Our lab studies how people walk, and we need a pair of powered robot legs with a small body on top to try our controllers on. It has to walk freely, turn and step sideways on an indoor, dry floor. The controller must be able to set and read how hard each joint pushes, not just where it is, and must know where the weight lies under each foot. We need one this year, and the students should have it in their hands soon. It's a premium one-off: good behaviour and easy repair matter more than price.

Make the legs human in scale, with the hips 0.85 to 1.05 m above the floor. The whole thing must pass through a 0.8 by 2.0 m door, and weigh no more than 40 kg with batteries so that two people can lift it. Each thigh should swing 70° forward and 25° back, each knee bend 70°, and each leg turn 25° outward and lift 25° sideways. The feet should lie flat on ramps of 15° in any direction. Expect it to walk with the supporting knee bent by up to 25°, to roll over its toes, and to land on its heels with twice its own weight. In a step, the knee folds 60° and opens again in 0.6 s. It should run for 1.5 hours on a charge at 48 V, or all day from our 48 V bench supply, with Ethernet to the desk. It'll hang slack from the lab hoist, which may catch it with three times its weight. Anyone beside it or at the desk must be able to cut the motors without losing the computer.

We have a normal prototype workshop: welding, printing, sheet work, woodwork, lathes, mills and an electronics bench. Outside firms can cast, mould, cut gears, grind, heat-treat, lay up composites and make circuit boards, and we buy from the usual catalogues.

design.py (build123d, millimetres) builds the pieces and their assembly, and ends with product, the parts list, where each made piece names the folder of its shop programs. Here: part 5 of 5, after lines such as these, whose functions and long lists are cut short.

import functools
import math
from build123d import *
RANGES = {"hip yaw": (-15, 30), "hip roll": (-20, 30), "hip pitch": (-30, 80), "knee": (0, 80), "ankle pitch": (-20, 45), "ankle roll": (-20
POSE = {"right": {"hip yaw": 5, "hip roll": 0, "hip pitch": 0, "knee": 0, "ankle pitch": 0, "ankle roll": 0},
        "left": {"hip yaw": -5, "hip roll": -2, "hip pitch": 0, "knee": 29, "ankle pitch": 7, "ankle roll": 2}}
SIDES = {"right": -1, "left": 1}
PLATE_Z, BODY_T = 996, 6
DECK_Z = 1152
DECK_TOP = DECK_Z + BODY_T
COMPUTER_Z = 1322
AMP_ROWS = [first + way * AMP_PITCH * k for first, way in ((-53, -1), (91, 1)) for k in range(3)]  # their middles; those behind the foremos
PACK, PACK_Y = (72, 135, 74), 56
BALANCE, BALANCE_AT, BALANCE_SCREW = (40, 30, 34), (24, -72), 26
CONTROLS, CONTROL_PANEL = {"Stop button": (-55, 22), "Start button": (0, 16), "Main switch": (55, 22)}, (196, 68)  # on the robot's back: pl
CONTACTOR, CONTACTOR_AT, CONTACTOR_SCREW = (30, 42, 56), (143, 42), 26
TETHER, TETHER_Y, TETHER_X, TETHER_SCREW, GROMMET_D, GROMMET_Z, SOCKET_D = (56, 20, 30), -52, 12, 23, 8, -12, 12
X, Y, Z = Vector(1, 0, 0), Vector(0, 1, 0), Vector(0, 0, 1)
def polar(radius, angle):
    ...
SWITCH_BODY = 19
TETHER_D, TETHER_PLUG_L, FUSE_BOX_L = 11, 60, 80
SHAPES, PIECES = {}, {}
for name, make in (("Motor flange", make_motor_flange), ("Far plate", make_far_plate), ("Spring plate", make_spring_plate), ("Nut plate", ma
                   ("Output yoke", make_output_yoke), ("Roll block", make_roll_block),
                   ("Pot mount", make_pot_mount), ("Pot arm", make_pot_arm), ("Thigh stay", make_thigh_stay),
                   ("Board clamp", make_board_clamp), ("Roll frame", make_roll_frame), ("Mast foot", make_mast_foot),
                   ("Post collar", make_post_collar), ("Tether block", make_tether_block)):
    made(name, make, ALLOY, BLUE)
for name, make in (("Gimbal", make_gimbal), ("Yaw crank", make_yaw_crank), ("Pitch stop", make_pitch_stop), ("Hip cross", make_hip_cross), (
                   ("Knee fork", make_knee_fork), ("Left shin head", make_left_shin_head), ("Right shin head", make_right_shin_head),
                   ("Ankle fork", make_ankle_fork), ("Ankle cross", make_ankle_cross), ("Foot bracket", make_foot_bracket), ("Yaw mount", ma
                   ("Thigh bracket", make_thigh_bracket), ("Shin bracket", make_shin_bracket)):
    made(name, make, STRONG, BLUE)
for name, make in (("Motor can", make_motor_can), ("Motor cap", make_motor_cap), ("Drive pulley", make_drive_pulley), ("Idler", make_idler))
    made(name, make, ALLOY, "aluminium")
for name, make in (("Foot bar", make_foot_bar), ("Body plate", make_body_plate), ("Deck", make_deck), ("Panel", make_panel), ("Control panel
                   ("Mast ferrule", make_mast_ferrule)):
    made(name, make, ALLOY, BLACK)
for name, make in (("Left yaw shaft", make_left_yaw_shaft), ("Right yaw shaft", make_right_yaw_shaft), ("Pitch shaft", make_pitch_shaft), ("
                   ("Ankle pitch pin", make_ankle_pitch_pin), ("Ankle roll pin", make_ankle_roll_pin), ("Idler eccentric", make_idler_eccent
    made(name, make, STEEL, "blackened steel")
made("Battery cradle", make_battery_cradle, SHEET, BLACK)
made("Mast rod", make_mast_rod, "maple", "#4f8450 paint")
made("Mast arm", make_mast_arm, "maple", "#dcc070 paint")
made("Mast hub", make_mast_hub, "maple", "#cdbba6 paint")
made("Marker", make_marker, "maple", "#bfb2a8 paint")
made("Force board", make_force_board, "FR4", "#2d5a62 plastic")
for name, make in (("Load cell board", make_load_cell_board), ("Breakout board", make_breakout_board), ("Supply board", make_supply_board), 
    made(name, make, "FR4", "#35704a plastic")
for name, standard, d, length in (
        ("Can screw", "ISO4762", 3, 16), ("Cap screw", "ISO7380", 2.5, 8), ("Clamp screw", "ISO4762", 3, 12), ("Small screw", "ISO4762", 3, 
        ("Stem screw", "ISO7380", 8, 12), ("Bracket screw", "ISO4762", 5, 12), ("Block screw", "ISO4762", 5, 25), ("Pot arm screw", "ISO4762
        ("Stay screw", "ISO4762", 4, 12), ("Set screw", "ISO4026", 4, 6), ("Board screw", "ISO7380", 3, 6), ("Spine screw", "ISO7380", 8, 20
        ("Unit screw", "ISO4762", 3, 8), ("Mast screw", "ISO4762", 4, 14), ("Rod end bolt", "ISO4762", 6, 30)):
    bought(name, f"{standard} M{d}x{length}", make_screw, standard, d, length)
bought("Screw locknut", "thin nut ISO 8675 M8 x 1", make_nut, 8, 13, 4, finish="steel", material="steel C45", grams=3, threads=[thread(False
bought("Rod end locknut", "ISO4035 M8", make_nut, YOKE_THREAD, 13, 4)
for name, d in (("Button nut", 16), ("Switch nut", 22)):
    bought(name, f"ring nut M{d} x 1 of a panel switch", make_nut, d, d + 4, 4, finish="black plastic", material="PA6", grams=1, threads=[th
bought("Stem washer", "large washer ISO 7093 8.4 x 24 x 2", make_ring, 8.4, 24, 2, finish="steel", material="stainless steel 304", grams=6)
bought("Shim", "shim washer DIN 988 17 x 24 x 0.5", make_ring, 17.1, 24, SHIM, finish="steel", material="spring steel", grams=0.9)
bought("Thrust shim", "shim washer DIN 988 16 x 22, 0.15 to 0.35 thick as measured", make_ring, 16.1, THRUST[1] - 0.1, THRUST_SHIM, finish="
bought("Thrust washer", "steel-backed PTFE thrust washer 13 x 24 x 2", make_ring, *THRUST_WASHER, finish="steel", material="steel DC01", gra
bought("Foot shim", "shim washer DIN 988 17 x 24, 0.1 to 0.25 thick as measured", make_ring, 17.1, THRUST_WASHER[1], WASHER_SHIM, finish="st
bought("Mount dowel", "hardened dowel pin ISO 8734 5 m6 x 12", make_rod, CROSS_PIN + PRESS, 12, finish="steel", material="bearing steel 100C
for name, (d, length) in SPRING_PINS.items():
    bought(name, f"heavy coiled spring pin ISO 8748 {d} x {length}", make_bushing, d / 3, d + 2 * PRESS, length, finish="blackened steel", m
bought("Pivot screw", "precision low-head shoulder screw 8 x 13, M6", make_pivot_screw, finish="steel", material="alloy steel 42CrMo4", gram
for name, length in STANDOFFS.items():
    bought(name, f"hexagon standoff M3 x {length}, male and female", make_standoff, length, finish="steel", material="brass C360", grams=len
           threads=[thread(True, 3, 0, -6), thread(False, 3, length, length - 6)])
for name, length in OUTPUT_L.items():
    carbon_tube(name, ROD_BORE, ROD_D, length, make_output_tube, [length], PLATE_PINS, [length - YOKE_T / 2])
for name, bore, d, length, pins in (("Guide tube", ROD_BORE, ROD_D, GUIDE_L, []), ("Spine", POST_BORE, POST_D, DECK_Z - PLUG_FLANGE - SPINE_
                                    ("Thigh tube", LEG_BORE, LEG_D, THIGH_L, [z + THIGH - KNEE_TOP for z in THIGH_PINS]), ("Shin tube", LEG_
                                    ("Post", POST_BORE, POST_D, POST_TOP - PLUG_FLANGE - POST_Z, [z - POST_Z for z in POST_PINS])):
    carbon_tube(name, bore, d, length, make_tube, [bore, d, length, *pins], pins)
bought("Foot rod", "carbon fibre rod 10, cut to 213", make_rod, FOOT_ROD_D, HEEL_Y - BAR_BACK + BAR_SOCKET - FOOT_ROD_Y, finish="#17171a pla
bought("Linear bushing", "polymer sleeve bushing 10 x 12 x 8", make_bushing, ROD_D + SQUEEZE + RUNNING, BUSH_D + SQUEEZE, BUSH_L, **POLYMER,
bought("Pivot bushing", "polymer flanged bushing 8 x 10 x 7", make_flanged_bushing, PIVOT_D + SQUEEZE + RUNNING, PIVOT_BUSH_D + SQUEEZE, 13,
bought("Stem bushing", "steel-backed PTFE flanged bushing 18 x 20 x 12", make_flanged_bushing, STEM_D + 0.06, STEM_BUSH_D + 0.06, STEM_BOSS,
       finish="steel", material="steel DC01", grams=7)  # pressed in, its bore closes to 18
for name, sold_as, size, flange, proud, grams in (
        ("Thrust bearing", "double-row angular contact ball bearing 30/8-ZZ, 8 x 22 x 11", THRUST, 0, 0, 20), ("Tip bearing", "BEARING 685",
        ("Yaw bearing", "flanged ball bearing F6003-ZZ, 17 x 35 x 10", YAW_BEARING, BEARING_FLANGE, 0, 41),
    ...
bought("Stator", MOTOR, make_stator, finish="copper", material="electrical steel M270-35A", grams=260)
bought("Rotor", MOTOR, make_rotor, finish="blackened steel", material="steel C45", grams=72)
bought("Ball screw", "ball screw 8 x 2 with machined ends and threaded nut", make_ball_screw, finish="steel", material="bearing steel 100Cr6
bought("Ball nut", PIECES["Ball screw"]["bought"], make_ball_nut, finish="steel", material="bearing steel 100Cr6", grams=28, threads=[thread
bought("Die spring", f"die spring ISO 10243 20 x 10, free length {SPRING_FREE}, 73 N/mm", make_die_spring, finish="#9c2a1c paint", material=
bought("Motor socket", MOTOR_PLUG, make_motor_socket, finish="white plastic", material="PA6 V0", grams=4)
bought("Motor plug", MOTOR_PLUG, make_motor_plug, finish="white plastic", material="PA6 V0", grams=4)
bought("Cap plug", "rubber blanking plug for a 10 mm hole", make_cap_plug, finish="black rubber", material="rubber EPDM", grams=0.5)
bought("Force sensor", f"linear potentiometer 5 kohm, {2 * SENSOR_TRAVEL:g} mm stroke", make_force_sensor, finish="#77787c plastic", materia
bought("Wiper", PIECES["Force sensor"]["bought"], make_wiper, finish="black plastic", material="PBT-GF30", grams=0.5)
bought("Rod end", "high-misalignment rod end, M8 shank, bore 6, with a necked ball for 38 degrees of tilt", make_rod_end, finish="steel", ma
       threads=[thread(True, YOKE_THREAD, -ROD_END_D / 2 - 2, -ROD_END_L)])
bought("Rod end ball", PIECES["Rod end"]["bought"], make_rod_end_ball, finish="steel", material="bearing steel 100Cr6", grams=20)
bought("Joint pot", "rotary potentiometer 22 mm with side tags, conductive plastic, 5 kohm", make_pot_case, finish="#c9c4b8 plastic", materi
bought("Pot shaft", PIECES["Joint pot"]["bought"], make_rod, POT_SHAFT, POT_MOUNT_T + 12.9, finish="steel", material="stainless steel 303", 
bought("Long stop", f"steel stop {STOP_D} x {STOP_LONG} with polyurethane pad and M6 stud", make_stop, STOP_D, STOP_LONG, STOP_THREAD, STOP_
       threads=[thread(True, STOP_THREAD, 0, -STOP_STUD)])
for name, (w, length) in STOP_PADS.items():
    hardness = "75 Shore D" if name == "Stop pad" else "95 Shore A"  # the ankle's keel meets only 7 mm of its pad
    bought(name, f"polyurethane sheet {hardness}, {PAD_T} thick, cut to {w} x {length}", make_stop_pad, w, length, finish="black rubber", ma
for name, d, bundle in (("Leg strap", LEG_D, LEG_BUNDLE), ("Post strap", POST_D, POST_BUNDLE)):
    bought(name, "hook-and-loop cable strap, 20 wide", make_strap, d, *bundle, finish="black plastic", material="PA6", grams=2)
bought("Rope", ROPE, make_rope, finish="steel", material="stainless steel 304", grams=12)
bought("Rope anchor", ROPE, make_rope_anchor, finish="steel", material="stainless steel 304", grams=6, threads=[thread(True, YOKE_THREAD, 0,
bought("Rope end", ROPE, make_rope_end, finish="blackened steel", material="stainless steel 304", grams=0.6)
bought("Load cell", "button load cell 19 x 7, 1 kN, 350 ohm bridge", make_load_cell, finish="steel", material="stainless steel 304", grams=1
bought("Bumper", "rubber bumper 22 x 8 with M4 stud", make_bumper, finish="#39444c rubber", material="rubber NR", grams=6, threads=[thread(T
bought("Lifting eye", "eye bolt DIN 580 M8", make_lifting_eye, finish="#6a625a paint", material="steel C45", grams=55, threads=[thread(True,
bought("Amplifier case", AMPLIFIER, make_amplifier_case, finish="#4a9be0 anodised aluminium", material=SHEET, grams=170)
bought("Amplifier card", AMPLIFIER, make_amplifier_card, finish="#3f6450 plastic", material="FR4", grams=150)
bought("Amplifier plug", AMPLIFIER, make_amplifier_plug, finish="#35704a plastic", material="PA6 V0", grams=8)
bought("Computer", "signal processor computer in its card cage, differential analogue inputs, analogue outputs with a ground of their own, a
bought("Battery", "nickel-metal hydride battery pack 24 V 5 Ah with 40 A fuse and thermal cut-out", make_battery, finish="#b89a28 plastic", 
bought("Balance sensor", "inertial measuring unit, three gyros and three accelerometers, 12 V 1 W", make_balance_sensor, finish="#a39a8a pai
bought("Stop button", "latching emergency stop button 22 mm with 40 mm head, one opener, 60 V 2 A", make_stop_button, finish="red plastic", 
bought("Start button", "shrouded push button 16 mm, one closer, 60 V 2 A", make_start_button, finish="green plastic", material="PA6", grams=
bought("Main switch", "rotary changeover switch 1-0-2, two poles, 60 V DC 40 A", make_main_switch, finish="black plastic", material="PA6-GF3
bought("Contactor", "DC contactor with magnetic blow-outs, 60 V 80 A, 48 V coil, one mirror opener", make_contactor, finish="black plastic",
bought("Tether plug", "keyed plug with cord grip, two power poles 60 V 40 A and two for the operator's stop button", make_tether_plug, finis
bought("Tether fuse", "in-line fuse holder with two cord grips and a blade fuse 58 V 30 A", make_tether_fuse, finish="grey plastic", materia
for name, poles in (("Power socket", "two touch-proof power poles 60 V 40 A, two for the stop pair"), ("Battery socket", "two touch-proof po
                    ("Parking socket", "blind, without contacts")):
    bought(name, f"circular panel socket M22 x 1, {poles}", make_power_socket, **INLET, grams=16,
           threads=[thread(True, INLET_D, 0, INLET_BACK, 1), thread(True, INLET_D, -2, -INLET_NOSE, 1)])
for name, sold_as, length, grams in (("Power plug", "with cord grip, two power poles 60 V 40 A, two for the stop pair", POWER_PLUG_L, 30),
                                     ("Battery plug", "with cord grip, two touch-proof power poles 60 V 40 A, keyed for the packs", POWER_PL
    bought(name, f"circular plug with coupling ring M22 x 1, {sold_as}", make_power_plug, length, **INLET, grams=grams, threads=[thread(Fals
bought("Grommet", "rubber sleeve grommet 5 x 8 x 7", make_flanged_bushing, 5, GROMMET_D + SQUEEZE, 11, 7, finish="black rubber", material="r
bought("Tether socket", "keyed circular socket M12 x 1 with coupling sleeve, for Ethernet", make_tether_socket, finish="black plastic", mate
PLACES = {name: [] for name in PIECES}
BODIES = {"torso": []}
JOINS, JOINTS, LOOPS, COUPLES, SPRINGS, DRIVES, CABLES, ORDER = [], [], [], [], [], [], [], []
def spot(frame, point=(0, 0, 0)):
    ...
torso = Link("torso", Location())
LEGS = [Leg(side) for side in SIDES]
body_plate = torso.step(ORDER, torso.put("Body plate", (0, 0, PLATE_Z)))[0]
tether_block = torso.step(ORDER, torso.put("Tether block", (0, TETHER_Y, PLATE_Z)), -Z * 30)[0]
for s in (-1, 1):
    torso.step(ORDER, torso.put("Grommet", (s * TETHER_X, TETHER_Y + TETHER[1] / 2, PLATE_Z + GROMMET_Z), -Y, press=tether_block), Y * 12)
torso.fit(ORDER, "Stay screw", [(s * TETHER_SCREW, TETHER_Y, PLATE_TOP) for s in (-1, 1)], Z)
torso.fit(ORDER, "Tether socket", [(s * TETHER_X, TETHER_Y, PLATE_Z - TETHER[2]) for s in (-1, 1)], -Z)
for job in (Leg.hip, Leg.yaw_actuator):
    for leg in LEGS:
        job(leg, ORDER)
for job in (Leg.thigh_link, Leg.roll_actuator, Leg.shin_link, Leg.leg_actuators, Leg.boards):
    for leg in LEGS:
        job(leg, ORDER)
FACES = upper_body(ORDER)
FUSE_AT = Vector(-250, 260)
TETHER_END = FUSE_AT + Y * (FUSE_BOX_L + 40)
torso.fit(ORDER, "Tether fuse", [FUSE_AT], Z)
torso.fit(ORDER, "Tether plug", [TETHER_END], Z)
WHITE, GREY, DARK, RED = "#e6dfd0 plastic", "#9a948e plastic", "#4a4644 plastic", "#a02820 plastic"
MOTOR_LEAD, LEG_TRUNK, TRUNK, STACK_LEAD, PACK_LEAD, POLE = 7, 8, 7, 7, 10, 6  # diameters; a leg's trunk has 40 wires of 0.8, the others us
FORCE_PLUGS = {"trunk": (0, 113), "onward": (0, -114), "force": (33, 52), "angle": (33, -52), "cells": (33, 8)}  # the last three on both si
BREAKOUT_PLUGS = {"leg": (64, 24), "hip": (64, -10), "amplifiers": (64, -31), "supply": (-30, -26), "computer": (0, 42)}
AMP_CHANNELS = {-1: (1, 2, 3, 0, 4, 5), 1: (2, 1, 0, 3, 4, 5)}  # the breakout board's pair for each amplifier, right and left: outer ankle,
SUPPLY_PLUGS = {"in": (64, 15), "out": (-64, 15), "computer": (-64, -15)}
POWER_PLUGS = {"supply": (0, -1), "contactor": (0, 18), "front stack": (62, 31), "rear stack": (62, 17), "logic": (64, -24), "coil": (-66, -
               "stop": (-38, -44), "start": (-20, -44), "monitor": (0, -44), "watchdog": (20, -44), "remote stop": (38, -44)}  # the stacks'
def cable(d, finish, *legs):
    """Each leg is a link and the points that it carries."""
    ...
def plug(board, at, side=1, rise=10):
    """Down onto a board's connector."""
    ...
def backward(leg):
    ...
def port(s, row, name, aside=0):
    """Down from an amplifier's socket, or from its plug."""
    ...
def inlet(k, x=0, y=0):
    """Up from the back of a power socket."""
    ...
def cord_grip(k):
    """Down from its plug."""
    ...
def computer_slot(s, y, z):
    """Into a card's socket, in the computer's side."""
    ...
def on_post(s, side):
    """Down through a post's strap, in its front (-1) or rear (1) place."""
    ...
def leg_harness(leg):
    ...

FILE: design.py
def body_harness():
    breakout, supply, power = FACES["breakout"], FACES["supply"], FACES["distribution"]
    switch, top = FACES["Main switch"], DECK_TOP + CONTACTOR[2]
    terminal = lambda y, z: (switch, (SWITCH_BODY + 6, y, z), (SWITCH_BODY, y, z))
    pack = lambda s: (torso, *[(s * PACK[0] / 2, PACK_Y + PACK[1] + out, DECK_Z - PACK[2] / 2) for out in (-0.5, 8)])
    cable(PACK_LEAD, DARK, pack(1), (torso, (42, 227, 1104), (66, 239, 1071), (97, 219, 1062), (111, 201, 1080)), backward(cord_grip(2)))
    cable(PACK_LEAD, DARK, pack(-1), (torso, (-23, 231, 1103), (30, 254, 1062), (100, 236, 1036), (140, 204, 1062)), backward(cord_grip(3)))
    cable(POLE, RED, inlet(2, -4, 4), (torso, (116, 202, 1187), (130, 202, 1192), (143, 202, 1187)), backward(inlet(3, 4, 4)))
    cable(POLE, RED, inlet(2, 3, -4), (torso, (100, 190, 1196), (0, 184, 1200), (-74, 184, 1208), (-105, 166, 1246), (-101, 139, 1267)), terminal(-7, -12))
    cable(POLE, RED, inlet(3, -3, -4), (torso, (126, 186, 1204), (0, 177, 1207), (-76, 177, 1204), (-114, 166, 1246), (-108, 128, 1268)), terminal(-7, -26))
    cable(POLE, RED, inlet(0, 4, -3), (torso, (-138, 186, 1220), (-124, 158, 1270), (-102, 135, 1287)), terminal(9, -12))
    cable(POLE, RED, inlet(0, -4, -3), (torso, (-146, 184, 1220), (-132, 150, 1270), (-104, 121, 1287)), terminal(9, -26))
    cable(3, GREY, inlet(0, 0, 4), (torso, (-142, 196, 1220), (-122, 164, 1290), (-82, 142, 1323), (-48, 131, 1328)), plug(power, POWER_PLUGS["remote stop"]))
    for s in (-1, 1):
        pole = lambda name: backward(plug(power, (POWER_PLUGS[name][0], POWER_PLUGS[name][1] + 3.6 * s)))
        way = [(-14, 139, 1364), (-36, 143, 1341)] if s < 0 else [(-15, 145, 1370), (-51, 143, 1349)]
        cable(POLE, RED, pole("supply"), (torso, *way), (switch, (s * 7, SWITCH_BODY + 12, -17), (s * 7, SWITCH_BODY, -17)))
        stud = (CONTACTOR_AT[0], CONTACTOR_AT[1] - s * CONTACTOR[1] / 4)
        way = [(20, 146, 1380), (81, 147, 1347), (128, 112, 1326), (146, 67, 1290)] if s < 0 else [(22, 146, 1391), (75, 150, 1358), (122, 109, 1334), (143, 46, 1297)]
        cable(POLE, DARK, pole("contactor"), (torso, *way, (*stud, top + 20), (*stud, top + 7)))

        front = [(74, 140, 1391), (96, 129, 1362), (93, 63, 1349), (116, 36, 1316), (145, 16, 1266), (156, -3, 1215), (157, -4, 1150)]
        front += [(152, -17, 1116), (143, -40, 1112)] if s > 0 else [(147, -28, 1118), (112, -42, 1110), (56, -48, 1105), (30, -54, 1117)]
        rear = [(72, 139, 1378), (95, 132, 1350), (105, 76, 1334), (117, 44, 1284), (120, 55, 1219), (108, 39, 1157), (112, 49, 1112), (126, 72, 1108)]
        for stack, way, first in (("front stack", front, 0), ("rear stack", rear, 3)):
            cable(STACK_LEAD, DARK, backward(plug(power, POWER_PLUGS[stack], -s)), (torso, *[(s * x, y, z) for x, y, z in way]), backward(port(s, first, "bus")))
            for row in (first, first + 1):
                for aside, colour in ((-1.8, RED), (1.8, DARK)):  # a single core for each pole, on to the next amplifier
                    out, on = port(s, row, "bus on", aside), port(s, row + 1, "bus", aside)
                    middle = (Vector(spot(out[0].frame, out[2])) + Vector(spot(on[0].frame, on[2]))) / 2
                    cable(3, colour, out, (torso, middle - Z * 14), backward(on))

        for row, y in enumerate(AMP_ROWS):
            if row > 2:
                way = [(77, -65, 1340), (92, -56, 1343), (75, -26, 1358), (85, 9, 1318), (103, 33, 1287), (109, 42, 1220), (103, 49, 1150), (106, 57, 1121), (109, y - 14, 1116)]
            else:
                way = [(74, -67, 1334), (92, -60, 1333), (101, -39, 1324), (107, -36, 1298), (126, -39, 1280)]
                way += [(164, -44, 1255), (170, -55, 1189), (181, -58, 1129), (132, y, 1094), (112, y - 3, 1114)] if s > 0 else \
                    [(159, -61, 1273), (165, -109, 1218), (166, -131, 1185), (115, -143, 1111), (86, -140, 1121), (56, y - 10, 1120)]
            u, v = polar(2.2, 120 * row)
            cable(3, WHITE, backward(plug(breakout, (BREAKOUT_PLUGS["amplifiers"][0], BREAKOUT_PLUGS["amplifiers"][1] + 6 - 2 * AMP_CHANNELS[s][row]), s)),
                  (torso, *[(s * (a + u), b + v, c + u) for a, b, c in way]), backward(port(s, row, "command")))
    cable(TRUNK, GREY, backward(plug(breakout, BREAKOUT_PLUGS["hip"], 1)), (torso, (72, -77, 1349), (87, -84, 1314), (106, -73, 1286)), plug(FACES["front"], FORCE_PLUGS["trunk"]))
    cable(TRUNK, GREY, backward(plug(breakout, BREAKOUT_PLUGS["hip"], -1)), (torso, (-78, -74, 1357), (-99, -73, 1347), (-113, -30, 1340), (-91, 31, 1335), (-78, 71, 1335), (-98, 111, 1321), (-108, 113, 1292)), plug(FACES["rear"], FORCE_PLUGS["trunk"]))
    cable(3, RED, backward(plug(power, POWER_PLUGS["logic"])), (power, (76, -18, 19), (88, -2, 0), (78, 12, -8)), plug(supply, SUPPLY_PLUGS["in"], rise=4))
    cable(5, GREY, backward(plug(supply, SUPPLY_PLUGS["out"], rise=4)), (torso, (77, 104, 1379), (94, 98, 1370), (82, 40, 1362), (62, 20, 1313), (-20, 4, 1308), (-72, -9, 1326), (-96, -44, 1353), (-76, -75, 1348), (-41, -71, 1347)),
          plug(breakout, BREAKOUT_PLUGS["supply"]))
    cable(5, GREY, backward(plug(supply, SUPPLY_PLUGS["computer"], rise=4)), (torso, (77, 103, 1359), (94, 99, 1362), (82, 48, 1360)), computer_slot(1, 47, 1360))
    cable(LEG_TRUNK, GREY, backward(plug(breakout, BREAKOUT_PLUGS["computer"])), (torso, (-18, -80, 1417), (-64, -70, 1424), (-94, -34, 1410), (-89, 8, 1394)), computer_slot(-1, 19, 1390))
    cable(LEG_TRUNK, GREY, backward(plug(breakout, (0, -BREAKOUT_PLUGS["computer"][1]))), (torso, (-18, -81, 1323), (-86, -99, 1332), (-98, -69, 1370), (-89, -24, 1371)), computer_slot(-1, -9, 1374))
    for name, kind, back_at in (("Stop button", "stop", -36), ("Start button", "start", -28)):
        x, (u, v) = CONTROLS[name][0], POWER_PLUGS[kind]
        for pin in (-2, 2):
            cable(2, GREY, (FACES[name], (pin, 5, back_at + 4), (pin, 20, back_at + 4), ((u - x) / 2 + pin, 34, -18)), plug(power, (u + pin, v)))
    cable(3, GREY, backward(computer_slot(-1, 47, 1352)), (torso, (-74, 54, 1352), (-84, 80, 1348), (-82, 116, 1344), (-56, 130, 1336), (-30, 131, 1330)), plug(power, POWER_PLUGS["watchdog"]))
    cable(4, GREY, backward(computer_slot(1, 33, 1344)), (torso, (84, 44, 1341), (98, 84, 1338), (80, 130, 1334), (20, 138, 1332)), plug(power, POWER_PLUGS["monitor"]))
    cable(4, GREY, backward(plug(power, POWER_PLUGS["coil"])), (torso, (83, 134, 1342), (128, 104, 1314), (160, 70, 1268), (179, 48, 1222), (172, 43, 1201), (CONTACTOR_AT[0] + CONTACTOR[0] / 2, CONTACTOR_AT[1], 1196)))
    cable(4, GREY, (torso, (*BALANCE_AT, DECK_Z - BALANCE[2]), (34, -70, 1100), (90, -44, 1100), (141, -26, 1121), (147, -23, 1167), (130, 1, 1223), *on_post(1, 1)[::-1], (120, 10, 1300), (90, -8, 1315)), computer_slot(1, 5, 1350))
    for s in (-1, 1):
        cable(4, GREY, (torso, (s * TETHER_X, TETHER_Y, PLATE_Z + GROMMET_Z), (s * TETHER_X, TETHER_Y + 14, PLATE_Z + GROMMET_Z), (s * 8, -8, 988), (s * 4, 14, 1004), (s * 3, 20, 1050), (s * 3, 44, 1100), (s * 3, 49, 1150), (s * 3, 49, 1215), (s * 3, 52, 1290), (s * 3, 50, COMPUTER_Z)))
    lying = lambda at, *along: (torso, *[at + Y * y + Z * 10 for y in along])
    cable(TETHER_D, GREY, cord_grip(0), (torso, (-152, 180, 1010), (-164, 142, 900), (-172, 120, 720), (-250, 120, 590), (-258, 130, 420), (-325, 150, 270), (-290, 170, 110), (-256, 204, 24)), lying(FUSE_AT, -10, 0.5))
    cable(TETHER_D, GREY, lying(FUSE_AT, FUSE_BOX_L - 0.5), lying(TETHER_END, 0.5))


for leg in LEGS:
    leg_harness(leg)
body_harness()


def copies(name):
    return [place * SHAPES[name]() for place in PLACES[name]]


def listed(name):
    """A piece's entry, with the threads that are tapped in it."""
    tapped = [{"male": False, "d": h["d"], "pitch": h["pitch"], "from": list(h["at"]), "to": list(Vector(h["at"]) + Vector(h["way"]) * h["depth"])}
              for h in SHAPES[name]().holes if h["kind"] == "tap"]
    return {**PIECES[name], "threads": tapped} if tapped else PIECES[name]


def stride(swing, lift):
    angles = {swing: {"hip pitch": 45 if lift else 22, "knee": 70 if lift else 8, "ankle pitch": 22 if lift else 0},
              next(side for side in SIDES if side != swing): {"hip pitch": 0 if lift else -14, "knee": 0 if lift else 12, "ankle pitch": 0 if lift else 22}}
    return {f"{side} {joint}": angles[side].get(joint, 0) - POSE[side][joint] for side in SIDES for joint in RANGES}


def side_step(side):
    turn = {"hip yaw": 25, "hip roll": 12, "hip pitch": 25, "knee": 45, "ankle pitch": 10, "ankle roll": -12}
    return {f"{leg} {joint}": turn[joint] * (leg == side) - POSE[leg][joint] for leg in SIDES for joint in RANGES}


if __name__ == "__main__":
    assembly = Compound(children=[
        *copies("Motor flange"),  # Motor flange
        *copies("Far plate"),  # Far plate
        *copies("Spring plate"),  # Spring plate
        *copies("Nut plate"),  # Nut plate
        *copies("Output yoke"),  # Output yoke
        *copies("Roll block"),  # Roll block
        *copies("Pot mount"),  # Pot mount
        *copies("Pot arm"),  # Pot arm
        *copies("Thigh stay"),  # Thigh stay
        *copies("Board clamp"),  # Board clamp
        *copies("Roll frame"),  # Roll frame
        *copies("Mast foot"),  # Mast foot
        *copies("Post collar"),  # Post collar
        *copies("Tether block"),  # Tether block
        *copies("Gimbal"),  # Gimbal
        *copies("Yaw crank"),  # Yaw crank
        *copies("Pitch stop"),  # Pitch stop
        *copies("Hip cross"),  # Hip cross
        *copies("Roll yoke"),  # Roll yoke
        *copies("Hip fork"),  # Hip fork
        *copies("Knee fork"),  # Knee fork
        *copies("Left shin head"),  # Left shin head
        *copies("Right shin head"),  # Right shin head
        *copies("Ankle fork"),  # Ankle fork
        *copies("Ankle cross"),  # Ankle cross
        *copies("Foot bracket"),  # Foot bracket
        *copies("Yaw mount"),  # Yaw mount
        *copies("Yaw bracket"),  # Yaw bracket
        *copies("Thigh bracket"),  # Thigh bracket
        *copies("Shin bracket"),  # Shin bracket
        *copies("Motor can"),  # Motor can
        *copies("Motor cap"),  # Motor cap
        *copies("Drive pulley"),  # Drive pulley
        *copies("Idler"),  # Idler
        *copies("Foot bar"),  # Foot bar
        *copies("Body plate"),  # Body plate
        *copies("Deck"),  # Deck
        *copies("Panel"),  # Panel
        *copies("Control panel"),  # Control panel
        *copies("Post plug"),  # Post plug
        *copies("Mast ferrule"),  # Mast ferrule
        *copies("Left yaw shaft"),  # Left yaw shaft
        *copies("Right yaw shaft"),  # Right yaw shaft
        *copies("Pitch shaft"),  # Pitch shaft
        *copies("Hip roll pin"),  # Hip roll pin
        *copies("Knee pin"),  # Knee pin
        *copies("Ankle pitch pin"),  # Ankle pitch pin
        *copies("Ankle roll pin"),  # Ankle roll pin
        *copies("Idler eccentric"),  # Idler eccentric
        *copies("Battery cradle"),  # Battery cradle
        *copies("Mast rod"),  # Mast rod
        *copies("Mast arm"),  # Mast arm
        *copies("Mast hub"),  # Mast hub
        *copies("Marker"),  # Marker
        *copies("Force board"),  # Force board
        *copies("Load cell board"),  # Load cell board
        *copies("Breakout board"),  # Breakout board
        *copies("Supply board"),  # Supply board
        *copies("Distribution board"),  # Distribution board
        *copies("Can screw"),  # Can screw
        *copies("Cap screw"),  # Cap screw
        *copies("Clamp screw"),  # Clamp screw
        *copies("Small screw"),  # Small screw
        *copies("Sensor screw"),  # Sensor screw
        *copies("Stem screw"),  # Stem screw
        *copies("Bracket screw"),  # Bracket screw
        *copies("Block screw"),  # Block screw
        *copies("Pot arm screw"),  # Pot arm screw
        *copies("Pulley screw"),  # Pulley screw
        *copies("Idler screw"),  # Idler screw
        *copies("Stay screw"),  # Stay screw
        *copies("Set screw"),  # Set screw
        *copies("Board screw"),  # Board screw
        *copies("Spine screw"),  # Spine screw
        *copies("Panel screw"),  # Panel screw
        *copies("Unit screw"),  # Unit screw
        *copies("Mast screw"),  # Mast screw
        *copies("Rod end bolt"),  # Rod end bolt
        *copies("Screw locknut"),  # Screw locknut
        *copies("Rod end locknut"),  # Rod end locknut
        *copies("Button nut"),  # Button nut
        *copies("Switch nut"),  # Switch nut
        *copies("Stem washer"),  # Stem washer
        *copies("Shim"),  # Shim
        *copies("Thrust shim"),  # Thrust shim
        *copies("Thrust washer"),  # Thrust washer
        *copies("Foot shim"),  # Foot shim

        *copies("Mount dowel"),  # Mount dowel
        *copies("Short hub pin"),  # Short hub pin
        *copies("Long hub pin"),  # Long hub pin
        *copies("Yoke pin"),  # Yoke pin
        *copies("Plate pin"),  # Plate pin
        *copies("Spigot pin"),  # Spigot pin
        *copies("Collar pin"),  # Collar pin
        *copies("Pivot screw"),  # Pivot screw
        *copies("Standoff"),  # Standoff
        *copies("Tall standoff"),  # Tall standoff
        *copies("Panel standoff"),  # Panel standoff
        *copies("Output tube"),  # Output tube
        *copies("Ankle output tube"),  # Ankle output tube
        *copies("Yaw output tube"),  # Yaw output tube
        *copies("Guide tube"),  # Guide tube
        *copies("Spine"),  # Spine
        *copies("Thigh tube"),  # Thigh tube
        *copies("Shin tube"),  # Shin tube
        *copies("Post"),  # Post
        *copies("Foot rod"),  # Foot rod
        *copies("Linear bushing"),  # Linear bushing
        *copies("Pivot bushing"),  # Pivot bushing
        *copies("Stem bushing"),  # Stem bushing
        *copies("Thrust bearing inner"),  # Thrust bearing inner
        *copies("Thrust bearing outer"),  # Thrust bearing outer
        *copies("Tip bearing inner"),  # Tip bearing inner
        *copies("Tip bearing outer"),  # Tip bearing outer
        *copies("Yaw bearing inner"),  # Yaw bearing inner
        *copies("Yaw bearing outer"),  # Yaw bearing outer
        *copies("Large bearing inner"),  # Large bearing inner
        *copies("Large bearing outer"),  # Large bearing outer
        *copies("Medium bearing inner"),  # Medium bearing inner
        *copies("Medium bearing outer"),  # Medium bearing outer
        *copies("Small bearing inner"),  # Small bearing inner
        *copies("Small bearing outer"),  # Small bearing outer
        *copies("Idler bearing inner"),  # Idler bearing inner
        *copies("Idler bearing outer"),  # Idler bearing outer
        *copies("Stator"),  # Stator
        *copies("Rotor"),  # Rotor
        *copies("Ball screw"),  # Ball screw
        *copies("Ball nut"),  # Ball nut
        *copies("Die spring"),  # Die spring
        *copies("Motor socket"),  # Motor socket
        *copies("Motor plug"),  # Motor plug
        *copies("Cap plug"),  # Cap plug
        *copies("Force sensor"),  # Force sensor
        *copies("Wiper"),  # Wiper
        *copies("Rod end"),  # Rod end
        *copies("Rod end ball"),  # Rod end ball
        *copies("Joint pot"),  # Joint pot
        *copies("Pot shaft"),  # Pot shaft
        *copies("Knee pad"),  # Knee pad
        *copies("Long stop"),  # Long stop
        *copies("Stop pad"),  # Stop pad
        *copies("Yaw pad"),  # Yaw pad
        *copies("Horn pad"),  # Horn pad
        *copies("Shoulder pad"),  # Shoulder pad
        *copies("Pitch pad"),  # Pitch pad
        *copies("Toe pad"),  # Toe pad
        *copies("Heel pad"),  # Heel pad
        *copies("Leg strap"),  # Leg strap
        *copies("Post strap"),  # Post strap
        *copies("Rope"),  # Rope
        *copies("Rope anchor"),  # Rope anchor
        *copies("Rope end"),  # Rope end
        *copies("Load cell"),  # Load cell
        *copies("Bumper"),  # Bumper
        *copies("Lifting eye"),  # Lifting eye
        *copies("Amplifier case"),  # Amplifier case
        *copies("Amplifier card"),  # Amplifier card
        *copies("Amplifier plug"),  # Amplifier plug
        *copies("Computer"),  # Computer
        *copies("Battery"),  # Battery
        *copies("Balance sensor"),  # Balance sensor
        *copies("Stop button"),  # Stop button
        *copies("Start button"),  # Start button
        *copies("Main switch"),  # Main switch
        *copies("Contactor"),  # Contactor
        *copies("Tether plug"),  # Tether plug
        *copies("Tether fuse"),  # Tether fuse
        *copies("Power socket"),  # Power socket
        *copies("Battery socket"),  # Battery socket
        *copies("Parking socket"),  # Parking socket
        *copies("Power plug"),  # Power plug
        *copies("Battery plug"),  # Battery plug
        *copies("Link plug"),  # Link plug
        *copies("Grommet"),  # Grommet
        *copies("Tether socket"),  # Tether socket
    ])

    product = {
        "name": "M2 biped walking robot",
        "yearly": 1,
        "pieces": {name: listed(name) for name in PIECES},
        "bodies": BODIES,
        "joins": JOINS,
        "joints": JOINTS,
        "loops": LOOPS,
        "couples": COUPLES,
        "springs": SPRINGS,
        "drives": DRIVES,
        "balances": True,
        "cables": CABLES,
        "order": ORDER,
        "show": [*({"move": stride(side, lift), "seconds": 0.8} for side in ("left", "right") for lift in (True, False)),
                 *({"move": side_step(side), "seconds": 1} for side in ("left", "right")),
                 {"move": {f"{side} {joint}": 0 for side in SIDES for joint in RANGES}, "seconds": 0.8}],
        "spec": {"grams": 32700, "volts": 48, "run_hours": 1.5},  # with batteries
    }
